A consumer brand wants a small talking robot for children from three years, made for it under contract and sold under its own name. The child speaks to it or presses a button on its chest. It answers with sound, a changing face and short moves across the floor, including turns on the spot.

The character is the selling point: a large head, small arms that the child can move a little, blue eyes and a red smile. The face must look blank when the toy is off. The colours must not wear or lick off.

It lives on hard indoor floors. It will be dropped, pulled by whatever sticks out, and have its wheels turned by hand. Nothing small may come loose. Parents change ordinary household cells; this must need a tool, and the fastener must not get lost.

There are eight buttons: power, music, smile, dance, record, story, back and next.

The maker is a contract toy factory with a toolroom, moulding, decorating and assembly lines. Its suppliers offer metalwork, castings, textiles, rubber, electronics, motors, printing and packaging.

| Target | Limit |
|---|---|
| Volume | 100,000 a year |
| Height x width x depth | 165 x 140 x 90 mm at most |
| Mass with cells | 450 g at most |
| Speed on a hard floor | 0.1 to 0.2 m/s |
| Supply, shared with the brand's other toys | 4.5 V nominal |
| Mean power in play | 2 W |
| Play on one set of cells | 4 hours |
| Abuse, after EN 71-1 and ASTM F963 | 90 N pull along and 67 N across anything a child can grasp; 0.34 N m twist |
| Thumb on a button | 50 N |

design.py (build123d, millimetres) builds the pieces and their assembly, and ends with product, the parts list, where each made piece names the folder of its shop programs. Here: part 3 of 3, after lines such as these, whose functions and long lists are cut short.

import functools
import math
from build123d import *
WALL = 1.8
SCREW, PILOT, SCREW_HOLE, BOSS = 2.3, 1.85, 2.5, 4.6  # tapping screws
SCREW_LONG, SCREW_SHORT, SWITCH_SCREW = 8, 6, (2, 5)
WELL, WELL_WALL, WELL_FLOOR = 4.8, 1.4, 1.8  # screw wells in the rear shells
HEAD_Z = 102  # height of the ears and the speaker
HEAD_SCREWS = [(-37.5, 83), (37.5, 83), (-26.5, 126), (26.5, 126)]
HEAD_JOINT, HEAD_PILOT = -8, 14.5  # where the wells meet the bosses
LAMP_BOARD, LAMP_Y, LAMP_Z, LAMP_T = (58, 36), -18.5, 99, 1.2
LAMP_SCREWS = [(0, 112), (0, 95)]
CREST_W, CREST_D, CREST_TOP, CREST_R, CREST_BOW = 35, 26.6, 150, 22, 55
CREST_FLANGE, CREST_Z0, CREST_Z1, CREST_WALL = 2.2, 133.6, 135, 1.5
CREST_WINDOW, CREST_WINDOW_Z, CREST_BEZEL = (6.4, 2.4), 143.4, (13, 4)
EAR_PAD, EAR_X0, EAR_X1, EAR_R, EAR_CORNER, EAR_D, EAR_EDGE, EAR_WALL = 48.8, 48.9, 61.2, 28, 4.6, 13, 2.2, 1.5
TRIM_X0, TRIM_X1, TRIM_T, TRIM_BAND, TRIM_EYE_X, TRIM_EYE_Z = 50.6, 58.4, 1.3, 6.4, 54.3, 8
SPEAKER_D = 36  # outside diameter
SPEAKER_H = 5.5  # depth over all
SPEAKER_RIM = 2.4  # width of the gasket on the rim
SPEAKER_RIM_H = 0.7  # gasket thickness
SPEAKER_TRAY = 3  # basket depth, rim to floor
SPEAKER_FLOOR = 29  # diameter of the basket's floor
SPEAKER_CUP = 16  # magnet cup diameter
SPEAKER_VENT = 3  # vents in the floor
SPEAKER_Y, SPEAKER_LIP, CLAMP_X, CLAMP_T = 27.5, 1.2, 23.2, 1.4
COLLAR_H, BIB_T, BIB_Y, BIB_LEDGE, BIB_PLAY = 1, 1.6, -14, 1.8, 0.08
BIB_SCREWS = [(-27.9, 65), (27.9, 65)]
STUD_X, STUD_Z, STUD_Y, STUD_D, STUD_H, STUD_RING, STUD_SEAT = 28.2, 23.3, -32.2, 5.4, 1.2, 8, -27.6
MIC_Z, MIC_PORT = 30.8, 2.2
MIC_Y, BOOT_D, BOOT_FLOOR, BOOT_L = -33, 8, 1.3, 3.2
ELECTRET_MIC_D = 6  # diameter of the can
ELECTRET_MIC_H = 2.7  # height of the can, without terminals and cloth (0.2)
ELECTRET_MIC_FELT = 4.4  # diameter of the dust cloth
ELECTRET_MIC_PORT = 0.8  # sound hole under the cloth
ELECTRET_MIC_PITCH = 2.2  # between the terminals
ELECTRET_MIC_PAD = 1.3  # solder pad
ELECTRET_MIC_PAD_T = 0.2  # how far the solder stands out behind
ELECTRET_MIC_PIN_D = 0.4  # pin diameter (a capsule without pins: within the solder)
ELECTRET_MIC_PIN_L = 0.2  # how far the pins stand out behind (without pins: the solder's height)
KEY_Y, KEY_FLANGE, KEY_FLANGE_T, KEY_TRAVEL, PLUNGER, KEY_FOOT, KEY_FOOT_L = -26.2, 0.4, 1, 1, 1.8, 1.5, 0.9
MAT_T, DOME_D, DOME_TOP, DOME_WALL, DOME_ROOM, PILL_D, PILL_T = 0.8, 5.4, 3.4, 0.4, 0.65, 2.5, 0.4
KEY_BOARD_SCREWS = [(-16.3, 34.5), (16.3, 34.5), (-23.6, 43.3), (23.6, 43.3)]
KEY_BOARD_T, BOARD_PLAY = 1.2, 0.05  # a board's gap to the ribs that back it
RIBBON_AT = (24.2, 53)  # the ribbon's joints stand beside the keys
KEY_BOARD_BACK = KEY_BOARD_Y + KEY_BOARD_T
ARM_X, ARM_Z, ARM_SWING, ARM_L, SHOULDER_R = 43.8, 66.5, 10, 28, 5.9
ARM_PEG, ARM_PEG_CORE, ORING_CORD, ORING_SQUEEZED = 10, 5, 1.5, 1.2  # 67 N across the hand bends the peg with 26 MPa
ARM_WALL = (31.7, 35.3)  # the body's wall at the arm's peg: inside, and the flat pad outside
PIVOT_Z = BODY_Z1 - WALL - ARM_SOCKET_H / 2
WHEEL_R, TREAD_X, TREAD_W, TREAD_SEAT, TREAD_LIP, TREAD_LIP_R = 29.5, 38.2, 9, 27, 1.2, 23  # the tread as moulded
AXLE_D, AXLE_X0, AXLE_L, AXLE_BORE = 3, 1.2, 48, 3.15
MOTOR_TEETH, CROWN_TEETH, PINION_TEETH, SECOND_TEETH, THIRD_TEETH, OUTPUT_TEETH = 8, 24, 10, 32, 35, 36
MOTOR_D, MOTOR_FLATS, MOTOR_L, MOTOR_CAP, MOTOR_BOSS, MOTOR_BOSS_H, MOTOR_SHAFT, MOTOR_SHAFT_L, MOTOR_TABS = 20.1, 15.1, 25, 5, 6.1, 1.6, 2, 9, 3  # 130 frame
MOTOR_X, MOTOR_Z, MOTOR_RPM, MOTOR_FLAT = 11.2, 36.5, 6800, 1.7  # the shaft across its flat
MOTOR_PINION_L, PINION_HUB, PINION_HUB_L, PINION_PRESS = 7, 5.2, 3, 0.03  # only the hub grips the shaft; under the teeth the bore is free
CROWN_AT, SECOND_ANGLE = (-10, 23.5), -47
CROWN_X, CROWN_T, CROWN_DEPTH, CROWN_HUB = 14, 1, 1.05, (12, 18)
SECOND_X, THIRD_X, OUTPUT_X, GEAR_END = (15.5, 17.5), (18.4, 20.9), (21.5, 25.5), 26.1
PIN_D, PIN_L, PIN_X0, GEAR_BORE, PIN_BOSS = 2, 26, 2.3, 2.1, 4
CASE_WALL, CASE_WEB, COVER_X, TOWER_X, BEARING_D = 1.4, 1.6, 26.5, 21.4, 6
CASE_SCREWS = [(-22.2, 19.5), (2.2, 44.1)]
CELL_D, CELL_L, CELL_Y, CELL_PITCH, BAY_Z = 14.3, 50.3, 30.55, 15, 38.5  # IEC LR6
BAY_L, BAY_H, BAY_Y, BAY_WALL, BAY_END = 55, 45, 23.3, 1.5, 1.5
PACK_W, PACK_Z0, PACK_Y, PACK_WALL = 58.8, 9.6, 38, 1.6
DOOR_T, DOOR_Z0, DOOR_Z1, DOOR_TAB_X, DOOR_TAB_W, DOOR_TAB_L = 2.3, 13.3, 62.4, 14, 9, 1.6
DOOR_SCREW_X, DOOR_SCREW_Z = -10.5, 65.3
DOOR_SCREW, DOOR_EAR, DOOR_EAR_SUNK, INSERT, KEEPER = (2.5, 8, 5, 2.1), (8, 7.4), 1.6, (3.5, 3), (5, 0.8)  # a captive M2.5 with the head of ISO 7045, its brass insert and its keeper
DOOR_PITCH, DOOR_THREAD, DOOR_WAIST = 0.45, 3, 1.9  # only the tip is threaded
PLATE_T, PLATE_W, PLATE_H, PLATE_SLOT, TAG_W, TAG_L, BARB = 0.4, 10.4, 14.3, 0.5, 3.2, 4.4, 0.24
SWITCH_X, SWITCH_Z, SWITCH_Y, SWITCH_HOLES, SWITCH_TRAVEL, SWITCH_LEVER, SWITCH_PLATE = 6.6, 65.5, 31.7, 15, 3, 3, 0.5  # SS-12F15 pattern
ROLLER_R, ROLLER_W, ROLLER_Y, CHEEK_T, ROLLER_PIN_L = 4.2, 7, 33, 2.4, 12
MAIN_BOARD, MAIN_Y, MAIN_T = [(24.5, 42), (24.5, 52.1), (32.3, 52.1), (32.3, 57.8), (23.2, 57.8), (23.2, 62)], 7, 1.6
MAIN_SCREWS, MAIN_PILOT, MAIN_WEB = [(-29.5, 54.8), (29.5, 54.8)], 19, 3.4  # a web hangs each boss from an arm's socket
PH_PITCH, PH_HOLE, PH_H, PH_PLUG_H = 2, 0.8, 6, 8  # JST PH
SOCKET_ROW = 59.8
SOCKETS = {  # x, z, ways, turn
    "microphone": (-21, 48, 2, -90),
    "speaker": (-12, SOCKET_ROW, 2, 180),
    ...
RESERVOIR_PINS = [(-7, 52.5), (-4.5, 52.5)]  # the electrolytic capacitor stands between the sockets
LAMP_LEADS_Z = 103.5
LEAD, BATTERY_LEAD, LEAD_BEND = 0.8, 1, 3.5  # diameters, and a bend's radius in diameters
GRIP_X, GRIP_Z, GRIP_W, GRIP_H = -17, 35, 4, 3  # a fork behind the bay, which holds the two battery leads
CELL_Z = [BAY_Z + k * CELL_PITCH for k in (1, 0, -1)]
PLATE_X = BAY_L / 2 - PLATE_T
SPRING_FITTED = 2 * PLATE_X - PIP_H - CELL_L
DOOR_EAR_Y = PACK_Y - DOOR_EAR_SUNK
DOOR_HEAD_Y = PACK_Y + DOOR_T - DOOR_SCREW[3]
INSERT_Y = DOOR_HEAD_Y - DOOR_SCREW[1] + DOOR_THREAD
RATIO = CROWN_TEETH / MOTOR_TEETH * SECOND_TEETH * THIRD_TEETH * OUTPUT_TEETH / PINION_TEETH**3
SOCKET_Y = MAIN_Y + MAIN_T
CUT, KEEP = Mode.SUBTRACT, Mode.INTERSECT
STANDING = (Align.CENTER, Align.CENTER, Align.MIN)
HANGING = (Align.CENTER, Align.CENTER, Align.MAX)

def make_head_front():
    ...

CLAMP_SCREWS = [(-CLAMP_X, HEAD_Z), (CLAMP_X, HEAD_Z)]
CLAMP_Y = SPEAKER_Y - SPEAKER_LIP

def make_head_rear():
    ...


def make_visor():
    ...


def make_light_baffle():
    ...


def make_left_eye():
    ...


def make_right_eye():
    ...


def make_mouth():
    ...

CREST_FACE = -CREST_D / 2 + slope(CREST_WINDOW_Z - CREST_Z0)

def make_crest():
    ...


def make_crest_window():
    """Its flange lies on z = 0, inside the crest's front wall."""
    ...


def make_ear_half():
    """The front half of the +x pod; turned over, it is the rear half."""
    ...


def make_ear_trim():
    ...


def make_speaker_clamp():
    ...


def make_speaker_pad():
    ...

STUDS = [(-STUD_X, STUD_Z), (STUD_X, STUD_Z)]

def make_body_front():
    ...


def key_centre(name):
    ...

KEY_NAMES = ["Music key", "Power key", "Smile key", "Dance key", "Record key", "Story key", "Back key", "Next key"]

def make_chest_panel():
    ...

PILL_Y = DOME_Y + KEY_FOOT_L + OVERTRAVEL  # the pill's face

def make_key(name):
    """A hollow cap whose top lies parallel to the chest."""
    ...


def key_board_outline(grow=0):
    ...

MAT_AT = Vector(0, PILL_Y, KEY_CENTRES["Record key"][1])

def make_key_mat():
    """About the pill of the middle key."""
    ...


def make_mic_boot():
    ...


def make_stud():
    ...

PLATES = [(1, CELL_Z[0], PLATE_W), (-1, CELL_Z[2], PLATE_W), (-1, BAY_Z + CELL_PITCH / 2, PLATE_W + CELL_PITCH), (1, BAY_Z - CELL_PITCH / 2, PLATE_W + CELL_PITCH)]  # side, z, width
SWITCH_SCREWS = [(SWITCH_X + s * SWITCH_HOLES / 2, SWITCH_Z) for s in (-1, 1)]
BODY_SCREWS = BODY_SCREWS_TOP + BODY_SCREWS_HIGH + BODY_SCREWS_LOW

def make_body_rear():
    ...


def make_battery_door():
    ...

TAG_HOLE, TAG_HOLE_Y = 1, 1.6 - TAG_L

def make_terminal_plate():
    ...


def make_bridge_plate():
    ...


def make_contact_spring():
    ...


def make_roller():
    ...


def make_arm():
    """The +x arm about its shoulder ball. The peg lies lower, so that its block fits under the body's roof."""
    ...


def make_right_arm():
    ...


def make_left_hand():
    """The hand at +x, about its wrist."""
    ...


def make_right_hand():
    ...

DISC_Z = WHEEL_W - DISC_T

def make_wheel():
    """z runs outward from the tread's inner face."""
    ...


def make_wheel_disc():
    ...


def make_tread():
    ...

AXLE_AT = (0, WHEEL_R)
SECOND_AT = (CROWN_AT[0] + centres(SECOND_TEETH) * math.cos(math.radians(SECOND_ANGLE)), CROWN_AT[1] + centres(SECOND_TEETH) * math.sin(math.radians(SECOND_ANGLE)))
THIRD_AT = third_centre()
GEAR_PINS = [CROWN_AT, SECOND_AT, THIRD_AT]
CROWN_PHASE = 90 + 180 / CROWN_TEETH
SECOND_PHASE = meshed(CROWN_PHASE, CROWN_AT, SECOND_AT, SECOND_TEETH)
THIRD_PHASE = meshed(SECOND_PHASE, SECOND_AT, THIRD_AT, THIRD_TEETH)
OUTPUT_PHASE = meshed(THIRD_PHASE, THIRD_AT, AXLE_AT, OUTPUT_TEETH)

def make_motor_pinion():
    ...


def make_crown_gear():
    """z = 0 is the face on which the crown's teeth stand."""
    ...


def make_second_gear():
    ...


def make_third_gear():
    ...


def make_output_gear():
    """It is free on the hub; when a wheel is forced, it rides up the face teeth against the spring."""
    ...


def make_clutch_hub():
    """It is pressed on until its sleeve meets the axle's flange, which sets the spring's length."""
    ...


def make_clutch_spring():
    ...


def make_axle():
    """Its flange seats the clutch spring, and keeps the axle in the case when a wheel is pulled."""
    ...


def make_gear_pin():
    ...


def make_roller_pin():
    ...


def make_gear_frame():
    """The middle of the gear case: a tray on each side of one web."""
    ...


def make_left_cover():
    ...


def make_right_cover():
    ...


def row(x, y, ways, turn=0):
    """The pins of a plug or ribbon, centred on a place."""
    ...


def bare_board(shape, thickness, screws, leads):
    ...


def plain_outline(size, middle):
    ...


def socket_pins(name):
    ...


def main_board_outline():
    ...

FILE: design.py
RIBBON_PINS, LAMP_PINS = row(*RIBBON_AT, 6, 90), row(0, LAMP_LEADS_Z, 4)


def make_main_board():
    return bare_board(main_board_outline(), MAIN_T, MAIN_SCREWS, [p for name in SOCKETS for p in socket_pins(name)] + RESERVOIR_PINS)


def make_key_board():
    return bare_board(key_board_outline(), KEY_BOARD_T, KEY_BOARD_SCREWS, RIBBON_PINS)


def make_lamp_board():
    return bare_board(plain_outline(LAMP_BOARD, LAMP_Z), LAMP_T, LAMP_SCREWS, LAMP_PINS)


# ---------------------------------------------------------------- bought parts


def make_screw(d, length, head, height, tip):
    """A pan head screw with a cross recess."""
    with BuildPart() as screw:
        Cylinder(head / 2, height, align=STANDING)
        fillet(screw.edges().sort_by(Axis.Z)[-1], height / 2)
        with BuildSketch(Plane.XY.offset(height)):
            Rectangle(head * 0.55, 0.5)
            Rectangle(0.5, head * 0.55)
        extrude(amount=-height * 0.6, mode=CUT)
        Cylinder(d / 2, length, align=HANGING)
        chamfer(screw.edges().sort_by(Axis.Z)[0], tip)
    return screw.part


def make_tapping_screw(d, length):
    return make_screw(d, length, round(1.9 * d, 1), round(0.83 * d, 2), 0.38 * d)


def make_door_screw():
    """Its waist runs free in the keeper, and is long enough for the tip to leave the insert."""
    with BuildPart() as screw:
        add(make_screw(*DOOR_SCREW, 0.3))
        add(make_ring(DOOR_SCREW[0] + 1, DOOR_WAIST, DOOR_SCREW[1] - DOOR_THREAD), mode=CUT)
    return screw.part


def make_ring(outside, bore, length):
    with BuildPart() as ring:
        Cylinder(outside / 2, length, align=HANGING)
        Cylinder(bore / 2, length, align=HANGING, mode=CUT)
    return ring.part


def make_door_insert():
    return make_ring(INSERT[0], DOOR_SCREW[0], INSERT[1])


def make_screw_keeper():
    """A tapped steel washer in the door's ear. The screw's tip is turned through it, and then can't be pulled back."""
    return make_ring(KEEPER[0], DOOR_SCREW[0], KEEPER[1])


def make_o_ring():
    with BuildPart() as ring:
        Torus((ARM_PEG + ORING_CORD) / 2, ORING_CORD / 2)
    return ring.part


def make_cell():
    with BuildPart() as cell:
        Cylinder(CELL_D / 2, CELL_L - 1.2, align=STANDING)
        chamfer(cell.edges().filter_by(GeomType.CIRCLE), 0.4)
        Cylinder(2.55, CELL_L, align=STANDING)
    return cell.part


TERMINAL_X = MOTOR_D * 0.33


def make_motor():
    with BuildPart() as motor:
        for less, length in ((0, MOTOR_L - MOTOR_CAP), (1, MOTOR_L)):  # steel can, plastic end cap
            with BuildSketch():
                Circle((MOTOR_D - less) / 2)
                Rectangle(MOTOR_D + 1, MOTOR_FLATS - less, mode=KEEP)
            extrude(amount=-length)
        fillet(motor.faces().sort_by(Axis.Z)[-1].edges(), 0.9)
        Cylinder(MOTOR_BOSS / 2, MOTOR_BOSS_H, align=STANDING)
        Cylinder(MOTOR_SHAFT / 2 + 0.02, 2 * MOTOR_BOSS_H + 2, mode=CUT)
        with Locations((0, 0, -MOTOR_L)):
            Cylinder(MOTOR_BOSS / 2, MOTOR_TABS / 2, align=HANGING)
        with Locations((-TERMINAL_X, 0, -MOTOR_L), (TERMINAL_X, 0, -MOTOR_L)):
            Box(0.4, 2, MOTOR_TABS, align=HANGING)
    return motor.part


def make_motor_shaft():
    with BuildPart() as shaft:
        with Locations((0, 0, MOTOR_SHAFT_L)):
            Cylinder(MOTOR_SHAFT / 2, MOTOR_SHAFT_L + MOTOR_BOSS_H + 0.9, align=HANGING)
        chamfer(shaft.edges().group_by(Axis.Z)[-1], 0.2)
        with Locations((MOTOR_FLAT - MOTOR_SHAFT / 2, 0, MOTOR_SHAFT_L - MOTOR_PINION_L)):  # the flat's end stops the pinion
            Box(MOTOR_SHAFT, MOTOR_SHAFT, MOTOR_PINION_L, align=(Align.MIN, Align.CENTER, Align.MIN), mode=CUT)
    return shaft.part


SPEAKER_TAGS = [(s * SPEAKER_CUP * 0.1, -(SPEAKER_FLOOR + SPEAKER_CUP) / 4) for s in (-1, 1)]


def make_speaker_basket():
    a, b, g = SPEAKER_D / 2 - SPEAKER_RIM - 0.8, SPEAKER_FLOOR / 2, -SPEAKER_RIM_H
    with BuildPart() as basket:
        with BuildSketch(Plane.XZ):  # 0.5 mm sheet, pressed to a tray with a flat rim
            with BuildLine():
                Polyline((0, -SPEAKER_TRAY), (b, -SPEAKER_TRAY), (a, g), (SPEAKER_D / 2, g), (SPEAKER_D / 2, g - 0.5), (a + 0.5, g - 0.5), (b + 0.4, -SPEAKER_TRAY - 0.5), (0, -SPEAKER_TRAY - 0.5), close=True)
            make_face()
        revolve(axis=Axis.Z)
        with PolarLocations((SPEAKER_CUP + SPEAKER_FLOOR) / 4, 6):
            Cylinder(SPEAKER_VENT / 2, 100, mode=Mode.SUBTRACT)
        with Locations((0, 0, -SPEAKER_H)):
            Cylinder(SPEAKER_CUP / 2, SPEAKER_H - SPEAKER_TRAY, align=(Align.CENTER, Align.CENTER, Align.MIN))  # the magnet in its cup
        fillet(basket.edges().group_by(Axis.Z)[0], 0.5)
    return basket.part


def make_speaker_cone():
    a, g, c = SPEAKER_D / 2 - SPEAKER_RIM, -SPEAKER_RIM_H, SPEAKER_CUP * 0.36
    roll, low = 0.07 * SPEAKER_D, -SPEAKER_TRAY + 0.6
    with BuildPart() as cone:
        with BuildSketch(Plane.XZ):  # rim, roll, cone and dome: one curve drawn twice, 0.25 mm apart
            with BuildLine():
                for up in (0, 0.25):
                    Line((a - 0.02, g + up), (a - 0.8, g + up))
                    ThreePointArc((a - 0.8, g + up), (a - 0.8 - roll / 2, g + up + 0.1 * roll), (a - 0.8 - roll, g + up))
                    Line((a - 0.8 - roll, g + up), (c, low + up))
                    ThreePointArc((c, low + up), (c / 2, low + up + 0.19 * c), (0, low + up + 0.25 * c))
                Line((a - 0.02, g), (a - 0.02, g + 0.25))
                Line((0, low + 0.25 * c), (0, low + 0.25 * c + 0.25))
            make_face()
        revolve(axis=Axis.Z)
    return cone.part


def make_speaker_gasket():
    with BuildPart() as gasket:
        Cylinder(SPEAKER_D / 2, SPEAKER_RIM_H, align=(Align.CENTER, Align.CENTER, Align.MAX))
        Cylinder(SPEAKER_D / 2 - SPEAKER_RIM, SPEAKER_RIM_H, align=(Align.CENTER, Align.CENTER, Align.MAX), mode=Mode.SUBTRACT)
    return gasket.part


def make_speaker_terminals():
    wide = (SPEAKER_FLOOR - SPEAKER_CUP) / 2 - 0.6
    with BuildPart() as terminals:
        with Locations((0, -(SPEAKER_FLOOR + SPEAKER_CUP) / 4, -SPEAKER_TRAY - 0.5)):
            Box(SPEAKER_CUP * 0.38, wide, 0.6, align=(Align.CENTER, Align.CENTER, Align.MAX))
        with Locations((-SPEAKER_CUP * 0.1, -(SPEAKER_FLOOR + SPEAKER_CUP) / 4, -SPEAKER_TRAY - 1.1), (SPEAKER_CUP * 0.1, -(SPEAKER_FLOOR + SPEAKER_CUP) / 4, -SPEAKER_TRAY - 1.1)):
            Cylinder(min(wide, SPEAKER_CUP * 0.2) * 0.4, 0.2, align=(Align.CENTER, Align.CENTER, Align.MAX))  # solder
    return terminals.part


def make_electret_mic_can():
    with BuildPart() as can:
        Cylinder(ELECTRET_MIC_D / 2, ELECTRET_MIC_H, align=(Align.CENTER, Align.CENTER, Align.MIN))
        fillet(can.edges().group_by(Axis.Z)[-1], 0.25)
        fillet(can.edges().group_by(Axis.Z)[0], 0.15)  # the edge is rolled over the board
        Cylinder(ELECTRET_MIC_D / 2 - 0.6, 0.2, align=(Align.CENTER, Align.CENTER, Align.MIN), mode=Mode.SUBTRACT)
        with Locations((0, 0, 0.2)):
            Cylinder(ELECTRET_MIC_D / 2 - 0.2, ELECTRET_MIC_H - 0.4, align=(Align.CENTER, Align.CENTER, Align.MIN), mode=Mode.SUBTRACT)
        with Locations((0, 0, ELECTRET_MIC_H)):
            Cylinder(ELECTRET_MIC_PORT / 2, 1, mode=Mode.SUBTRACT)
    return can.part


def make_electret_mic_cloth():
    with BuildPart() as cloth:
        with Locations((0, 0, ELECTRET_MIC_H)):
            Cylinder(ELECTRET_MIC_FELT / 2, 0.2, align=(Align.CENTER, Align.CENTER, Align.MIN))
    return cloth.part


def make_electret_mic_board():
    with BuildPart() as board:
        with Locations((0, 0, 0.2)):
            Cylinder(ELECTRET_MIC_D / 2 - 0.2, 0.4, align=(Align.CENTER, Align.CENTER, Align.MIN))
    return board.part


def make_electret_mic_terminals():
    with BuildPart() as terminals:
        with Locations((-ELECTRET_MIC_PITCH / 2, 0, 0.2), (ELECTRET_MIC_PITCH / 2, 0, 0.2)):
            Cylinder(ELECTRET_MIC_PAD / 2, ELECTRET_MIC_PAD_T + 0.2, align=(Align.CENTER, Align.CENTER, Align.MAX))
            Cylinder(ELECTRET_MIC_PIN_D / 2, ELECTRET_MIC_PIN_L + 0.2, align=(Align.CENTER, Align.CENTER, Align.MAX))
        with Locations((ELECTRET_MIC_PITCH / 2, 0, 0.2)):  # the track that joins ground to the can
            Box(ELECTRET_MIC_D / 2 - 0.6 - ELECTRET_MIC_PITCH / 2, ELECTRET_MIC_PAD / 2, 0.05, align=(Align.MIN, Align.CENTER, Align.MAX))
    return terminals.part


def make_pill():
    with BuildPart() as pill:
        Cylinder(PILL_D / 2, PILL_T, align=STANDING)
    return pill.part


SWITCH_BODY, SWITCH_PIN_L, SWITCH_LEVER_L = (10.6, 5.4, 5), 3, 8

def make_switch():
    """The ears bear on z = 0, the lever points to +z."""
    with BuildPart() as switch:
        with BuildSketch():
            RectangleRounded(SWITCH_HOLES + 4.6, SWITCH_BODY[1], 1.5)
            with GridLocations(SWITCH_HOLES, 0, 2, 1):
                Circle(1.1, mode=CUT)
        extrude(amount=-SWITCH_PLATE)
        Box(*SWITCH_BODY, align=HANGING)
        Box(SWITCH_LEVER + SWITCH_TRAVEL + 0.1, SWITCH_LEVER + 0.1, 3, mode=CUT)
        with Locations([(k * SWITCH_TRAVEL, 0, -SWITCH_BODY[2]) for k in (-1, 0, 1)]):
            Box(0.4, 1.8, SWITCH_PIN_L, align=HANGING)
    return switch.part


def make_switch_lever():
    with BuildPart() as lever:
        with Locations((-SWITCH_TRAVEL / 2, 0, -1.45)):
            Box(SWITCH_LEVER, SWITCH_LEVER, SWITCH_LEVER_L + 1.45, align=STANDING)
    return lever.part


def make_socket(ways):
    """JST B-PH-K, upright; the slot keys the plug."""
    length = PH_PITCH * ways + 1.9
    with BuildPart() as socket:
        with Locations((0, -0.55, 0)):
            Box(length, 4.5, PH_H, align=STANDING)
        with Locations((0, -0.55, 1.5)):
            Box(length - 1, 3.5, PH_H, align=STANDING, mode=CUT)
        with Locations((0, 1.5, 2.5)):
            Box(length - 3.8, 1, PH_H, align=STANDING, mode=CUT)
        with Locations(row(0, 0, ways)):
            Box(0.5, 0.5, 3.2, align=HANGING)
    return socket.part


def make_plug(ways):
    """JST PHR, drawn in its socket, which grips it."""
    length = PH_PITCH * ways + 1.9
    with BuildPart() as plug:
        with Locations((0, -0.55, 1.5)):
            Box(length - 1, 3.54, PH_H - 1.5, align=STANDING)
        with Locations((0, -0.55, PH_H)):
            Box(length, 4.5, PH_PLUG_H - PH_H, align=STANDING)
        with Locations((0, 1.4, 2.6)):
            Box(length - 4, 0.6, PH_H - 2.6, align=STANDING)
    return plug.part


# ---------------------------------------------------------------- assembly

SIDES = {"left": 1, "right": -1}  # the robot's own left lies at +x
ARMS = {"left": "Arm-1", "right": "Right arm-1"}
HERE = Location()


def on_axis(side, x, at, angle=0):
    """A place whose z runs outward along an axle."""
    a = math.radians(angle)
    return Plane((side * x, *at), x_dir=(0, math.cos(a), math.sin(a)), z_dir=(side, 0, 0)).location


def facing(way, x, y, z):
    """A place whose z looks to the rear (1) or the face (-1)."""
    return Plane((x, y, z), x_dir=(1, 0, 0), z_dir=(0, way, 0)).location


def plate_place(side, z):
    return Plane((side * (PLATE_X + PLATE_T), BAY_Y, z), x_dir=(0, 0, side), z_dir=(-side, 0, 0)).location


def motor_place(side, down=0):
    return Location((side * MOTOR_X, CROWN_AT[0], MOTOR_Z - down), (180, 0, 0))


def socket_places(ways):
    return [facing(1, x, SOCKET_Y, z) * Rot(0, 0, -turn) for x, z, n, turn in SOCKETS.values() if n == ways]


CELL_WAYS = [1, -1, 1]  # where each cell's plus points
MIC_BACK = MIC_Y + BOOT_FLOOR + ELECTRET_MIC_H
MIC_PLACE, SPEAKER_PLACE = facing(-1, 0, MIC_BACK, MIC_Z) * Rot(0, 0, 180), Location((0, SPEAKER_Y, HEAD_Z), (90, 180, 0))
WINDOW_PLACE = Plane((0, CREST_FACE + CREST_WALL, CREST_WINDOW_Z), x_dir=(1, 0, 0), z_dir=(0, -1, 0)).location
EAR_TURNS = [(0, 0, 0), (180, 0, 0), (0, 180, 0), (0, 0, 180)]
LONG_SCREWS = {
    "head": [facing(1, x, HEAD_JOINT + WELL_FLOOR, z) for x, z in HEAD_SCREWS],
    "body": [facing(1, x, WELL_FLOOR, z) for x, z in BODY_SCREWS],
    "left cover": [on_axis(1, MOTOR_X + WALL, at) for at in CASE_SCREWS],
    "right cover": [on_axis(-1, MOTOR_X + WALL, at) for at in CASE_SCREWS],
    "chest panel": [facing(1, x, BIB_Y + WALL, z) for x, z in BIB_SCREWS],
    "main board": [facing(1, x, SOCKET_Y, z) for x, z in MAIN_SCREWS],
}
SHORT_SCREWS = {
    "lamp board": [facing(1, x, LAMP_Y + LAMP_T, z) for x, z in LAMP_SCREWS],
    "speaker": [facing(-1, x, CLAMP_Y - CLAMP_T, z) for x, z in CLAMP_SCREWS],
    "key board": [facing(1, x, KEY_BOARD_BACK, z) for x, z in KEY_BOARD_SCREWS],
}


def copies(name, *numbers):
    return [f"{name}-{n}" for n in numbers]


def screws(use):
    """The copies of the tapping screws that hold one thing."""
    name, table = ("Long screw", LONG_SCREWS) if use in LONG_SCREWS else ("Short screw", SHORT_SCREWS)
    uses = [key for key, places in table.items() for _ in places]
    return [f"{name}-{k + 1}" for k, key in enumerate(uses) if key == use]


def wire(colour, *corners, d=LEAD):
    """A lead in straight runs, with a round bend at each corner."""
    points, r = [Vector(c) for c in corners], LEAD_BEND * d
    ways = [(b - a).normalized() for a, b in zip(points, points[1:])]
    stops = [(points[0], ways[0])]
    for corner, a, b in zip(points[1:], ways, ways[1:]):
        half = math.radians(a.get_angle(b)) / 2
        reach, inward = r * math.tan(half), r * math.tan(half / 2) / (2 * math.cos(half))
        bend = [(corner - a * reach, a), (corner + (b - a) * inward, (a + b).normalized()), (corner + b * reach, b)]
        stops += bend if reach > d / 2 else bend[1:2]
    stops.append((points[-1], ways[-1]))
    return {"d": d, "finish": f"{colour} plastic", "through": [["frame", *([round(v, 4) for v in vector] for vector in stop)] for stop in stops]}


PLUG_Y = SOCKET_Y + PH_PLUG_H
TURN_Y, LANE_Z = PLUG_Y + LEAD_BEND * LEAD + 0.2, SOCKET_ROW + 2 * LEAD_BEND * LEAD + 0.2  # where the leads turn behind the plugs, and pass over the board


def over_top(socket, pin):
    """The last corners of a lead that comes over the main board's top edge into a plug."""
    x, z = socket_pins(socket)[pin]
    return (x, TURN_Y, LANE_Z), (x, TURN_Y, z), (x, PLUG_Y, z)


def round_side(socket, pin):
    """The last corners of a lead that comes round the main board's side, under its ear, into a plug."""
    x, z = socket_pins(socket)[pin]
    lane, low = x + math.copysign(LANE_Z - SOCKET_ROW, x), 48 + (z - SOCKETS[socket][1]) / 2
    return (lane, 0, low), (lane, SOCKET_Y + 1, low), (lane, TURN_Y, z), (x, TURN_Y, z), (x, PLUG_Y, z)


def battery_loop(pin, y):
    """From the fork, 100 of slack lie between gear case and bay: enough for the back to lie beside the front."""
    x, z = socket_pins("battery")[pin]
    return (GRIP_X + 6, y, GRIP_Z), (-4, y, 20), (26, y, 20), (26, y, 41), (8, y, 41), (x, y, z), (x, PLUG_Y, z)


def leads():
    tag_y, pin_y, tab_z = BAY_Y + TAG_HOLE_Y, SWITCH_Y - SWITCH_BODY[2] - SWITCH_PIN_L, MOTOR_Z + MOTOR_L + MOTOR_TABS - 0.4
    red, black = (BAY_Y - BAY_WALL - BATTERY_LEAD * k for k in (0.55, 1.55))  # they lie on the bay's back, one on the other
    out = [
        wire("red", (PLATE_X, tag_y, CELL_Z[0]), (22, red - 0.3, 56.5), (10, red - 0.3, 63.5), (SWITCH_X, pin_y, SWITCH_Z), d=BATTERY_LEAD),
        wire("red", (SWITCH_X - SWITCH_TRAVEL, pin_y, SWITCH_Z), (0, red, 63.5), (GRIP_X - 6.5, red, 44), (GRIP_X - 6.5, red, GRIP_Z), *battery_loop(0, red), d=BATTERY_LEAD),
        wire("black", (-PLATE_X, tag_y, CELL_Z[2]), (GRIP_X - 6.5, black, GRIP_Z), *battery_loop(1, black), d=BATTERY_LEAD),
    ]
    for name, s in SIDES.items():
        for k, (colour, x) in enumerate((("red", MOTOR_X - TERMINAL_X), ("blue", MOTOR_X + TERMINAL_X))):
            end = over_top(f"{name} motor", 1 - k if s > 0 else k)
            out.append(wire(colour, (s * x, CROWN_AT[0], tab_z), (end[0][0], -2, LANE_Z), *end))
    for k, colour in enumerate(("white", "black")):
        x, y, step = ELECTRET_MIC_PITCH * (0.5 - k), MIC_BACK + ELECTRET_MIC_PAD_T, 1.1 * k
        out.append(wire(colour, (x, y, MIC_Z), (x - 1.5, -25.5, 29.6 - step), (-27, -22.5, 29.6 - step), (-30.5, -16 + step / 2, 36 - step), (-28.5, -10 + step / 2, 44 - step), *round_side("microphone", k)))
        x, z, end = SPEAKER_TAGS[k][0], HEAD_Z + SPEAKER_TAGS[k][1], over_top("speaker", 1 - k)
        out.append(wire("yellow", (x, SPEAKER_Y - SPEAKER_TRAY - 1.3, z), (x - 2, 14, z - 1), (x / 2 - 10, 3, 80), (x / 2 - 10, 3, LANE_Z), *end))
    for k, ((x, z), colour) in enumerate(zip(LAMP_PINS[::-1], ("orange", "green", "blue", "red"))):
        out.append(wire(colour, (x, LAMP_Y + LAMP_T, z), (x, -12, z), (10.5 - k, 2, 82), (10.5 - k, 2, LANE_Z), *over_top("lamps", k)))
    for k, (x, z) in enumerate(RIBBON_PINS):
        out.append(wire("grey", (x, KEY_BOARD_BACK, z), (x, -17, z), *round_side("keys", k)))
    return out


def put(*names, way=None, travel=30, **more):
    return {"put": list(names), **({"from": list(way), "travel": travel} if way else {}), **more}


def group(name, *steps):
    return {"group": name, "steps": list(steps)}


REAR, FRONT, UP = (0, 1, 0), (0, -1, 0), (0, 0, 1)
SPEAKER_COPIES = ["Speaker-1", "Speaker cone-1", "Speaker gasket-1", "Speaker terminals-1"]
MIC_COPIES = ["Microphone-1", "Microphone cloth-1", "Microphone back-1", "Microphone terminals-1"]


def drive_steps():
    steps = []
    for n, (name, s) in enumerate(SIDES.items(), 1):
        steps += [
            group(f"{name} motor", put(f"Motor-{n}", f"Motor shaft-{n}"), put(f"Motor pinion-{n}", way=(0, 0, -1), travel=10)),
            group(f"{name} axle", put(f"Axle-{n}"), *(put(f"{part}-{n}", way=(-s, 0, 0), travel=35) for part in ("Clutch spring", "Output gear", "Clutch hub"))),
            group(f"{name} wheel", put(f"Wheel-{n}"), put(f"Tread-{n}", way=(-s, 0, 0), travel=12), put(f"Wheel disc-{n}", way=(s, 0, 0), travel=10)),
        ]
    case = [put("Gear frame-1")]
    for n, (name, s) in enumerate(SIDES.items(), 1):
        train = [[f"@{name} motor"], copies("Gear pin", 3 * n - 2, 3 * n - 1, 3 * n), [f"Crown gear-{n}"], [f"Second gear-{n}"], [f"Third gear-{n}"], [f"@{name} axle"], [f"{name.title()} cover-1"], screws(f"{name} cover")]
        case += [put(*names, way=(s, 0, 0), travel=55) for names in train]
    return [*steps, group("drive", *case, *(put(f"@{name} wheel", way=(s, 0, 0), travel=15) for name, s in SIDES.items()))]


def head_steps():
    return [
        group("baffle", put("Light baffle-1"), put("Left eye-1", "Right eye-1", "Mouth-1", way=REAR, travel=20)),
        group("crest", put("Crest-1"), put("Crest window-1", path=[[0, 4, 0], [0, 0, -15]])),
        group("left ear", put("Ear half-1"), put("Ear half-2", way=REAR, travel=10), put("Ear trim-1", way=FRONT)),
        group("right ear", put("Ear half-3"), put("Ear half-4", way=REAR, travel=10), put("Ear trim-2", way=FRONT)),
        group("back of head", put("Head rear-1"), put("Speaker pad-1", way=FRONT, travel=35), put(*SPEAKER_COPIES, way=FRONT, travel=35), put("Speaker clamp-1", way=FRONT, travel=35), put(*screws("speaker"), way=FRONT, travel=35)),
        group("head", put("Head front-1"), put("@baffle", way=FRONT, travel=20), put("Visor-1", way=FRONT, travel=20), put("Lamp board-1", way=REAR), put(*screws("lamp board"), way=REAR), put("@crest", way=REAR), put("@left ear", way=REAR), put("@right ear", way=REAR), put("@back of head", way=REAR), put(*screws("head"), way=REAR, travel=55)),
    ]


SOCKET_COPIES = [*copies("Socket 2", 1, 2, 3, 4), "Socket 3-1", "Socket 4-1", "Socket 6-1"]
PLUG_COPIES = [name.replace("Socket", "Plug") for name in SOCKET_COPIES]
PILL_COPIES = copies("Carbon pill", *range(1, len(KEY_NAMES) + 1))
SPRUNG_PLATES = ["Bridge plate-1", "Bridge plate-2", "Terminal plate-2"]


def body_steps():
    contacts = [group(f"contact {n}", put(plate), put(f"Contact spring-{n}", way=(way, 0, 0), travel=8)) for n, (plate, way) in enumerate(zip(SPRUNG_PLATES, CELL_WAYS), 1)]
    arms = [group(f"{name} arm", put(ARMS[name]), put(f"{name.title()} hand-1", way=FRONT, travel=10), put(f"O-ring-{n}", in_place="opened")) for n, name in enumerate(SIDES, 1)]
    return [
        *contacts,
        *arms,
        group("main board", put("Main board-1"), put(*SOCKET_COPIES, way=REAR, travel=10)),
        group("chest panel", put("Chest panel-1"), *(put(f"{name}-1", way=REAR) for name in KEY_NAMES)),
        group("door", put("Battery door-1"), put("Screw keeper-1", way=FRONT, travel=10)),
        group("microphone", put("Microphone boot-1"), put(*MIC_COPIES, way=REAR, travel=8)),
        group("key mat", put("Key mat-1"), put(*PILL_COPIES, way=REAR, travel=5)),
        group(
            "back",
            put("Body rear-1"),
            put("Terminal plate-1", way=REAR),
            *(put(f"@contact {n}", way=REAR) for n in (1, 2, 3)),
            put("Door insert-1", way=FRONT, travel=45),
            put("Switch-1", "Switch lever-1", way=FRONT, travel=45),
            put(*copies("Switch screw", 1, 2), way=FRONT, travel=45),
            put("Roller-1", way=(0, 0, -1), travel=12),
            put("Roller pin-1", way=(1, 0, 0), travel=40),
        ),
        put("Body front-1"),
        put(*copies("Stud", 1, 2), way=FRONT, travel=12),
        put("@chest panel", way=FRONT),
        put(*screws("chest panel"), way=REAR),
        put("@microphone", way=REAR, travel=40),
        put("@key mat", path=[[0, 1.6, 0], [0, 0, -1.7], [0, 35, 0]]),  # both pass under the beam
        put("Key board-1", path=[[0, 0, -1.7], [0, 35, 0]]),
        put(*screws("key board"), way=REAR, travel=35),
        put("@drive", way=REAR, travel=40),
        put("@main board", way=REAR),
        put(*screws("main board"), way=REAR),
        *(put(f"@{name} arm", path=[[0, 11.5, 0], [0, 0, 15], [s * 30, 0, 0]]) for name, s in SIDES.items()),
        put("@head", way=REAR, travel=50),
        put(*PLUG_COPIES, way=REAR, travel=10),  # all lie open in the front half; the battery's goes in last, from the back that lies beside it
        put("@back", way=REAR, travel=50),
        put(*screws("body"), way=REAR, travel=45),
        put(*copies("Cell", 1, 2, 3), way=REAR, travel=20),
        put("@door", way=(0, 0.4, 1), travel=30, turn={"at": [0, PACK_Y + DOOR_T, DOOR_Z0], "axis": [1, 0, 0], "angle": -14}),
        put("Door screw-1", way=REAR, travel=10),
    ]


def hinge(name, at, axis=(1, 0, 0), **more):
    return {"name": name, "type": "hinge", "on": "frame", "moves": name, "at": list(at), "axis": list(axis), **more}


def motion():
    """Bodies, joints, couples, stops and drives."""
    bodies, joints, couples, stops, drives = {"frame": []}, [], [], [], []
    for n, (name, s) in enumerate(SIDES.items(), 1):
        wheel, third, second, crown, rotor, arm = (f"{name} {part}" for part in ("wheel", "third gear", "second gear", "crown gear", "rotor", "shoulder"))
        bodies |= {
            wheel: [f"{part}-{n}" for part in ("Wheel", "Tread", "Wheel disc", "Axle", "Clutch hub", "Clutch spring", "Output gear")],  # the gear turns with the axle until the clutch slips
            third: [f"Third gear-{n}"],
            second: [f"Second gear-{n}"],
            crown: [f"Crown gear-{n}"],
            rotor: [f"Motor shaft-{n}", f"Motor pinion-{n}"],
            arm: [ARMS[name], f"{name.title()} hand-1", f"O-ring-{n}"],
        }
        joints += [
            hinge(wheel, (s * COVER_X, *AXLE_AT)),
            hinge(third, (s * THIRD_X[1], *THIRD_AT)),
            hinge(second, (s * SECOND_X[1], *SECOND_AT)),
            hinge(crown, (s * CROWN_X, *CROWN_AT)),
            hinge(rotor, (s * MOTOR_X, CROWN_AT[0], MOTOR_Z), UP),
            hinge(arm, (s * ARM_WALL[1], 0, PIVOT_Z), range=[0, ARM_SWING], holds_by=[f"O-ring-{n}", "Body front-1"]),
        ]
        couples += [
            {"follows": third, "drive": wheel, "ratio": -OUTPUT_TEETH / PINION_TEETH, "between": [f"Third gear-{n}", f"Output gear-{n}"]},
            {"follows": second, "drive": third, "ratio": -THIRD_TEETH / PINION_TEETH, "between": [f"Second gear-{n}", f"Third gear-{n}"]},
            {"follows": crown, "drive": second, "ratio": -SECOND_TEETH / PINION_TEETH, "between": [f"Crown gear-{n}", f"Second gear-{n}"]},
            {"follows": rotor, "drive": crown, "ratio": -s * CROWN_TEETH / MOTOR_TEETH, "between": [f"Motor pinion-{n}", f"Crown gear-{n}"]},
        ]
        stops += [{"joint": arm, "at": 0, "between": [ARMS[name], "Body front-1"]}, {"joint": arm, "at": ARM_SWING, "between": [ARMS[name], "Body rear-1"]}]
        # At 4.5 V the motor gives 0.6 mN m running and 1.5 stalled; four plastic stages pass 55% of it. The speed is the unloaded one, and on a hard floor about a tenth less.
        drives.append({"joint": wheel, "by": [f"Motor-{n}", f"Motor shaft-{n}"], "rated": 0.04, "peak": 0.1, "speed": round(6 * MOTOR_RPM / RATIO), "brake": False})
    bodies |= {"roller": ["Roller-1"], "power switch": ["Switch lever-1"]}
    joints += [hinge("roller", (0, ROLLER_Y, ROLLER_R)), {"name": "power switch", "type": "slide", "on": "frame", "moves": "power switch", "at": [SWITCH_X, SWITCH_Y, SWITCH_Z], "axis": [1, 0, 0], "range": [0, SWITCH_TRAVEL]}]
    for name in KEY_NAMES:
        x, z = key_centre(name)
        bodies[name.lower()] = [f"{name}-1"]
        joints.append({"name": name.lower(), "type": "slide", "on": "frame", "moves": name.lower(), "at": [x, KEY_Y, z], "axis": list(REAR), "range": [0, KEY_TRAVEL]})
        stops += [{"joint": name.lower(), "at": 0, "between": [f"{name}-1", "Chest panel-1"]}, {"joint": name.lower(), "at": KEY_TRAVEL, "between": [f"{name}-1", "Key board-1"]}]
    return {"bodies": bodies, "joints": joints, "couples": couples, "stops": stops, "drives": drives}


def joins():
    out = [["Visor-1", "Head front-1", "stake"], ["Crest window-1", "Crest-1", "glue"], ["Roller pin-1", "Body rear-1", "press"], ["Screw keeper-1", "Battery door-1", "press"]]
    out += [["Door insert-1", "Body rear-1", "press"]]  # knurled, and pressed in hot
    out += [["Microphone-1", "Microphone boot-1", "press"], ["Microphone boot-1", "Body front-1", "press"]]
    out += [[f"{name}-1", "Light baffle-1", "glue"] for name in ("Left eye", "Right eye", "Mouth")]
    for n, name in enumerate(SIDES, 1):
        front, rear = copies("Ear half", 2 * n - 1, 2 * n)
        out += [[front, rear, "glue"], [f"Ear trim-{n}", front, "glue"], [f"Ear trim-{n}", rear, "glue"], [f"{name.title()} hand-1", ARMS[name], "glue"], [f"Stud-{n}", "Body front-1", "stake"], [f"Wheel disc-{n}", f"Wheel-{n}", "glue"]]
        out += [[f"Axle-{n}", f"{hub}-{n}", "press"] for hub in ("Wheel", "Clutch hub")]  # each on a knurl, which is not drawn
        out += [[f"Motor shaft-{n}", f"Motor pinion-{n}", "press"]]
        out += [[f"Tread-{n}", f"Wheel-{n}", "press"]]  # stretched over the rim and its keys
        out += [[f"{plate} plate-{n}", "Body rear-1", "press"] for plate in ("Terminal", "Bridge")]
    out += [[f"Contact spring-{n}", plate, "solder"] for n, plate in enumerate(SPRUNG_PLATES, 1)]
    out += [[socket, "Main board-1", "solder"] for socket in SOCKET_COPIES]
    out += [[plug, socket, "press"] for plug, socket in zip(PLUG_COPIES, SOCKET_COPIES)]  # held by their contacts and a friction lock, and pulled out by hand
    return out + [[pill, "Key mat-1", "overmould"] for pill in PILL_COPIES]


def made(material, finish, *names, **more):
    return {name: {"folder": name.lower().replace(" ", "_"), "material": material, "finish": finish, **more} for name in names}


def bought(name, material, finish, grams):
    return {"bought": name, "material": material, "finish": finish, "grams": grams}


def door_thread(male, z0, z1):
    return {"male": male, "d": DOOR_SCREW[0], "pitch": DOOR_PITCH, "from": [0, 0, z0], "to": [0, 0, z1]}


TEAL, CORAL = "#6db2b0 plastic", "#f28a60 plastic"
MOTOR_NAME = "small brushed DC motor 130, 6 V, 9100 rpm, 0.5 A stall, smooth shaft with a flat"
SPEAKER_NAME = "small loudspeaker 36 x 5.5, 8 ohm, 0.5 W"
MIC_NAME = "electret microphone capsule 6 x 2.7, solder pads, -42 dB"
SWITCH_NAME = "slide switch SPDT with ears 15 apart, 3 mm travel, lever 8, 2 A at 6 V"

if __name__ == "__main__":
    ear_half, ear_trim, o_ring, stud, pill = make_ear_half(), make_ear_trim(), make_o_ring(), make_stud(), make_pill()
    wheel, wheel_disc, tread, axle, clutch_hub, gear_pin = make_wheel(), make_wheel_disc(), make_tread(), make_axle(), make_clutch_hub(), make_gear_pin()
    crown_gear, second_gear, third_gear, output_gear = make_crown_gear(), make_second_gear(), make_third_gear(), make_output_gear()
    motor, motor_shaft, motor_pinion, cell = make_motor(), make_motor_shaft(), make_motor_pinion(), make_cell()
    terminal_plate, bridge_plate, contact_spring, clutch_spring = make_terminal_plate(), make_bridge_plate(), make_contact_spring(), make_clutch_spring()
    long_screw, short_screw, switch_screw = make_tapping_screw(SCREW, SCREW_LONG), make_tapping_screw(SCREW, SCREW_SHORT), make_tapping_screw(*SWITCH_SCREW)
    sides = SIDES.values()
    assembly = Compound(children=[
        HERE * make_body_front(),  # Body front-1
        HERE * make_body_rear(),  # Body rear-1
        HERE * make_chest_panel(),  # Chest panel-1
        HERE * make_key("Music key"),  # Music key-1
        HERE * make_key("Power key"),  # Power key-1
        HERE * make_key("Smile key"),  # Smile key-1
        HERE * make_key("Dance key"),  # Dance key-1
        HERE * make_key("Record key"),  # Record key-1
        HERE * make_key("Story key"),  # Story key-1
        HERE * make_key("Back key"),  # Back key-1
        HERE * make_key("Next key"),  # Next key-1
        Location(MAT_AT) * make_key_mat(),  # Key mat-1
        *[facing(-1, x, PILL_Y, z) * pill for x, z in map(key_centre, KEY_NAMES)],  # Carbon pill
        facing(-1, 0, KEY_BOARD_BACK, 0) * make_key_board(),  # Key board-1
        facing(1, 0, MIC_Y, MIC_Z) * make_mic_boot(),  # Microphone boot-1
        MIC_PLACE * make_electret_mic_can(),  # Microphone-1
        MIC_PLACE * make_electret_mic_cloth(),  # Microphone cloth-1
        MIC_PLACE * make_electret_mic_board(),  # Microphone back-1
        MIC_PLACE * make_electret_mic_terminals(),  # Microphone terminals-1
        *[facing(-1, x, STUD_Y, z) * stud for x, z in STUDS],  # Stud
        HERE * make_head_front(),  # Head front-1
        HERE * make_head_rear(),  # Head rear-1
        HERE * make_visor(),  # Visor-1
        HERE * make_light_baffle(),  # Light baffle-1
        HERE * make_left_eye(),  # Left eye-1
        HERE * make_right_eye(),  # Right eye-1
        HERE * make_mouth(),  # Mouth-1
        facing(-1, 0, LAMP_Y + LAMP_T, 0) * make_lamp_board(),  # Lamp board-1
        HERE * make_crest(),  # Crest-1
        WINDOW_PLACE * make_crest_window(),  # Crest window-1
        *[Location((0, 0, HEAD_Z), turn) * ear_half for turn in EAR_TURNS],  # Ear half
        *[Location((0, 0, HEAD_Z), turn) * ear_trim for turn in EAR_TURNS[::2]],  # Ear trim
        SPEAKER_PLACE * make_speaker_basket(),  # Speaker-1
        SPEAKER_PLACE * make_speaker_cone(),  # Speaker cone-1
        SPEAKER_PLACE * make_speaker_gasket(),  # Speaker gasket-1
        SPEAKER_PLACE * make_speaker_terminals(),  # Speaker terminals-1
        facing(1, 0, SPEAKER_Y, HEAD_Z) * make_speaker_pad(),  # Speaker pad-1
        facing(-1, 0, CLAMP_Y, HEAD_Z) * make_speaker_clamp(),  # Speaker clamp-1
        Location((ARM_X, 0, ARM_Z)) * make_arm(),  # Arm-1
        Location((-ARM_X, 0, ARM_Z)) * make_right_arm(),  # Right arm-1
        *[on_axis(s, ARM_WALL[1] + ORING_SQUEEZED / 2, (0, PIVOT_Z)) * o_ring for s in sides],  # O-ring
        Location((ARM_X, -ARM_L, ARM_Z)) * make_left_hand(),  # Left hand-1
        Location((-ARM_X, -ARM_L, ARM_Z)) * make_right_hand(),  # Right hand-1
        *[on_axis(s, TREAD_X, AXLE_AT) * wheel for s in sides],  # Wheel
        *[on_axis(s, TREAD_X, AXLE_AT) * wheel_disc for s in sides],  # Wheel disc
        *[on_axis(s, TREAD_X, AXLE_AT) * tread for s in sides],  # Tread
        HERE * make_gear_frame(),  # Gear frame-1
        HERE * make_left_cover(),  # Left cover-1
        HERE * make_right_cover(),  # Right cover-1
        *[motor_place(s) * motor for s in sides],  # Motor
        *[motor_place(s) * motor_shaft for s in sides],  # Motor shaft
        *[motor_place(s, MOTOR_SHAFT_L - MOTOR_PINION_L) * motor_pinion for s in sides],  # Motor pinion
        *[on_axis(s, PIN_X0, at) * gear_pin for s in sides for at in GEAR_PINS],  # Gear pin
        *[on_axis(s, CROWN_X, CROWN_AT, CROWN_PHASE) * crown_gear for s in sides],  # Crown gear
        *[on_axis(s, SECOND_X[0], SECOND_AT, SECOND_PHASE) * second_gear for s in sides],  # Second gear
        *[on_axis(s, THIRD_X[0], THIRD_AT, THIRD_PHASE) * third_gear for s in sides],  # Third gear
        *[on_axis(s, OUTPUT_X[0], AXLE_AT, OUTPUT_PHASE) * output_gear for s in sides],  # Output gear
        *[on_axis(s, OUTPUT_X[0], AXLE_AT, OUTPUT_PHASE) * clutch_hub for s in sides],  # Clutch hub
        *[on_axis(s, OUTPUT_X[1], AXLE_AT) * clutch_spring for s in sides],  # Clutch spring
        *[on_axis(s, AXLE_X0, AXLE_AT) * axle for s in sides],  # Axle
        on_axis(1, 0, (ROLLER_Y, ROLLER_R)) * make_roller(),  # Roller-1
        on_axis(1, -ROLLER_PIN_L / 2, (ROLLER_Y, ROLLER_R)) * make_roller_pin(),  # Roller pin-1
        facing(-1, 0, SOCKET_Y, 0) * make_main_board(),  # Main board-1
        *[place * make_socket(2) for place in socket_places(2)],  # Socket 2
        *[place * make_socket(3) for place in socket_places(3)],  # Socket 3
        *[place * make_socket(4) for place in socket_places(4)],  # Socket 4
        *[place * make_socket(6) for place in socket_places(6)],  # Socket 6
        *[place * make_plug(2) for place in socket_places(2)],  # Plug 2
        *[place * make_plug(3) for place in socket_places(3)],  # Plug 3
        *[place * make_plug(4) for place in socket_places(4)],  # Plug 4
        *[place * make_plug(6) for place in socket_places(6)],  # Plug 6
        facing(1, SWITCH_X, SWITCH_Y, SWITCH_Z) * make_switch(),  # Switch-1
        facing(1, SWITCH_X, SWITCH_Y, SWITCH_Z) * make_switch_lever(),  # Switch lever-1
        *[plate_place(s, z) * terminal_plate for s, z, _ in PLATES[:2]],  # Terminal plate
        *[plate_place(s, z) * bridge_plate for s, z, _ in PLATES[2:]],  # Bridge plate
        *[on_axis(way, -PLATE_X, (CELL_Y, z)) * contact_spring for way, z in zip(CELL_WAYS, CELL_Z)],  # Contact spring
        *[on_axis(way, SPRING_FITTED - PLATE_X, (CELL_Y, z)) * cell for way, z in zip(CELL_WAYS, CELL_Z)],  # Cell
        HERE * make_battery_door(),  # Battery door-1
        facing(1, DOOR_SCREW_X, INSERT_Y, DOOR_SCREW_Z) * make_door_insert(),  # Door insert-1
        facing(-1, DOOR_SCREW_X, DOOR_EAR_Y, DOOR_SCREW_Z) * make_screw_keeper(),  # Screw keeper-1
        facing(1, DOOR_SCREW_X, DOOR_HEAD_Y, DOOR_SCREW_Z) * make_door_screw(),  # Door screw-1
        *[place * long_screw for places in LONG_SCREWS.values() for place in places],  # Long screw
        *[place * short_screw for places in SHORT_SCREWS.values() for place in places],  # Short screw
        *[facing(-1, x, SWITCH_Y - SWITCH_PLATE, z) * switch_screw for x, z in SWITCH_SCREWS],  # Switch screw
    ])

    product = {
        "name": "Dialogue Robot, a talking toy on two wheels",
        "yearly": 100000,
        "pieces": {
            **made("ABS", TEAL, "Body front", "Body rear", "Head front", "Head rear", "Crest", "Ear half", "Arm", "Right arm", "Wheel", "Wheel disc", "Battery door"),
            **made("ABS", CORAL, "Chest panel", "Ear trim", "Left hand", "Right hand"),
            **made("ABS", "#d4d4d6 plastic", *KEY_NAMES),
            **made("ABS", "#0a0a0c plastic", "Light baffle", "Speaker clamp", "Gear frame", "Left cover", "Right cover"),
            **made("ABS", "#d2a312 plastic", "Stud", set=True),
            **made("PC", "#58585f clear", "Visor", set=True),
            **made("PC", "#2c5058 plastic", "Crest window"),
            **made("PC", "#2f62ff plastic", "Left eye", "Right eye"),  # translucent
            **made("PC", "#ff2424 plastic", "Mouth"),  # translucent
            **made("acetal (POM)", "white plastic", "Motor pinion", "Crown gear", "Second gear", "Third gear", "Output gear", "Clutch hub", "Roller"),
            **made("TPE", "#474747 rubber", "Tread"),
            **made("silicone", "#c8c8c8 rubber", "Key mat"),
            **made("rubber EPDM", "black rubber", "Microphone boot"),
            **made("foam", "black foam", "Speaker pad"),
            **made("cold-heading steel C10C", "nickel", "Axle", "Gear pin", "Roller pin"),
            **made("steel DC01", "nickel", "Terminal plate", "Bridge plate"),
            **made("spring steel", "nickel", "Contact spring"),
            **made("spring steel", "steel", "Clutch spring"),
            **made("FR4", "green plastic", "Main board", "Key board", "Lamp board"),
            "Motor": bought(MOTOR_NAME, "steel", "zinc steel", 16.6),
            "Motor shaft": bought(MOTOR_NAME, "steel", "steel", 0.3),
            "Speaker": bought(SPEAKER_NAME, "zinc steel", "zinc steel", 8.5),
            "Speaker cone": {**bought(SPEAKER_NAME, "paper or polyester film", "black", 0.26), "flexible": True},
            "Speaker gasket": bought(SPEAKER_NAME, "grey board", "grey", 0.15),
            "Speaker terminals": bought(SPEAKER_NAME, "epoxy board with solder pads", "green", 0.057),
            "Microphone": bought(MIC_NAME, "aluminium", "aluminium", 0.16),
            "Microphone cloth": bought(MIC_NAME, "polyester cloth", "black", 0.001),
            "Microphone back": bought(MIC_NAME, "glass epoxy board", "green", 0.084),
            "Microphone terminals": bought(MIC_NAME, "tinned copper", "tin", 0.004),
            "Switch": bought(SWITCH_NAME, "zinc steel", "zinc steel", 1),
            "Switch lever": bought(SWITCH_NAME, "pom", "black plastic", 0.1),
            "Carbon pill": bought(f"conductive carbon pill {PILL_D} x {PILL_T}", "silicone", "black rubber", 0.004),
            **{f"Socket {n}": bought(f"board socket JST B{n}B-PH-K, {n} ways, 2 A", "PA66", "white plastic", 0.06 * n) for n in (2, 3, 4, 6)},
            **{f"Plug {n}": bought(f"crimp plug JST PHR-{n}, {n} ways, 2 A", "PA66", "white plastic", 0.06 * n) for n in (2, 3, 4, 6)},
            "Cell": {"bought": "CELL AA", "grams": 23},
            "O-ring": {"bought": f"ORING {ARM_PEG}x{ORING_CORD}"},
            "Long screw": {"bought": f"TAPPING {SCREW}x{SCREW_LONG}"},
            "Short screw": {"bought": f"TAPPING {SCREW}x{SCREW_SHORT}"},
            "Switch screw": {"bought": "TAPPING {}x{}".format(*SWITCH_SCREW)},
            "Door screw": {**bought("captive pan head screw M2.5 x 8, cross recess, waisted shank, 3 of thread", "steel", "nickel", 0.45), "threads": [door_thread(True, DOOR_THREAD - DOOR_SCREW[1], -DOOR_SCREW[1])]},
            "Door insert": {"bought": f"INSERT M{DOOR_SCREW[0]}x{INSERT[1]}"},

            "Screw keeper": {**bought("tapped retaining washer M2.5, 5 x 0.8, for a captive screw", "steel", "nickel", 0.09), "threads": [door_thread(False, 0, -KEEPER[1])]},
        },
        **motion(),
        "joins": joins(),
        "bends": [["Key mat-1", f"{name}-1"] for name in KEY_NAMES],
        "rolls": {"along": list(FRONT), "wheels": [["left wheel", "Tread-1"], ["right wheel", "Tread-2"], ["roller", "Roller-1"]]},  # it also turns and spins, by running its wheels unequally
        # Rail VBAT, 4.5 V, 1.3 A at most: three AA cells, red lead to the slide switch, on to the "battery" socket, a MOSFET against reversed cells and a 1.1 A resettable fuse; black lead back.
        # A 5.6 V, 1 W zener holds that rail down when the toy is pushed and its motors generate: 0.11 A at most, then the clutches slip.
        # Rail 3V3, 0.4 A at most: regulator on the main board, for the STM32G051 processor, its flash and, behind a filter of 1k and 47 uF, the microphone.
        # Motors, 0.38 A each stalled: one DRV8837 bridge each, by a red and blue pair from the "left motor" and "right motor" sockets.
        # Speaker, 0.3 W at most: a PAM8302 amplifier behind a divider, by a yellow pair through the neck. Microphone: an LMV321 preamplifier before the processor's converter, by a white and black pair.
        # Lamps, 45 mA: VBAT and three sinks of the processor, by four leads through the neck. Keys: a two by four matrix, by a six-way ribbon.
        # There is no brake, encoder or stop button: the slide switch cuts everything.
        "cables": leads(),
        "order": [*drive_steps(), *head_steps(), *body_steps()],
        "show": [
            {"move": {"left shoulder": ARM_SWING, "right shoulder": ARM_SWING}, "seconds": 0.5},
            {"move": {"left shoulder": 0, "right shoulder": 0}, "seconds": 0.4},
            {"move": {"dance key": KEY_TRAVEL}, "seconds": 0.3},
            {"move": {"dance key": 0}, "light": True, "seconds": 0.3},
            {"move": {"roll": 200}, "seconds": 1.6},
            {"move": {"roll": 120}, "seconds": 0.7},
            {"move": {"roll": 180}, "seconds": 0.6},
            {"move": {"roll": 0}, "seconds": 1.6},
        ],
        "spec": {
            "size": [125, None, CREST_TOP],
            "grams": 360,  # an estimate, with cells
            "volts": 4.5,
            "watts": 1.35,  # the mean in play, held by the toy's program
            "run_hours": 4,
            "loads": [  # a toy's abuse tests: a pull of 90 N along what a child can grasp, 67 N across it (ASTM F963) and a twist of 0.34 N m, and a thumb on a key
                {"on": "Left hand-1", "newtons": 90, "way": list(FRONT), "at": [ARM_X, -ARM_L - 2, ARM_Z]},
                {"on": "Left hand-1", "newtons": 67, "way": [1, 0, 0], "at": [ARM_X, -ARM_L - 7, ARM_Z]},
                {"on": "Left hand-1", "newtons": 67, "way": list(UP), "at": [ARM_X, -ARM_L - 7, ARM_Z]},
                {"on": "Crest-1", "newtons": 67, "way": list(REAR), "at": [0, CREST_FACE, CREST_WINDOW_Z + 3]},
                {"on": "Ear half-1", "newtons": 90, "way": [1, 0, 0], "at": [TRIM_EYE_X, -EAR_D, HEAD_Z]},
                {"on": "Wheel-1", "newtons": 90, "way": [1, 0, 0], "at": [TREAD_X + DISC_Z, *AXLE_AT]},
                {"joint": "left shoulder", "newton_metres": 0.34},
                {"joint": "power key", "newtons": 50},
            ],
        },
    }
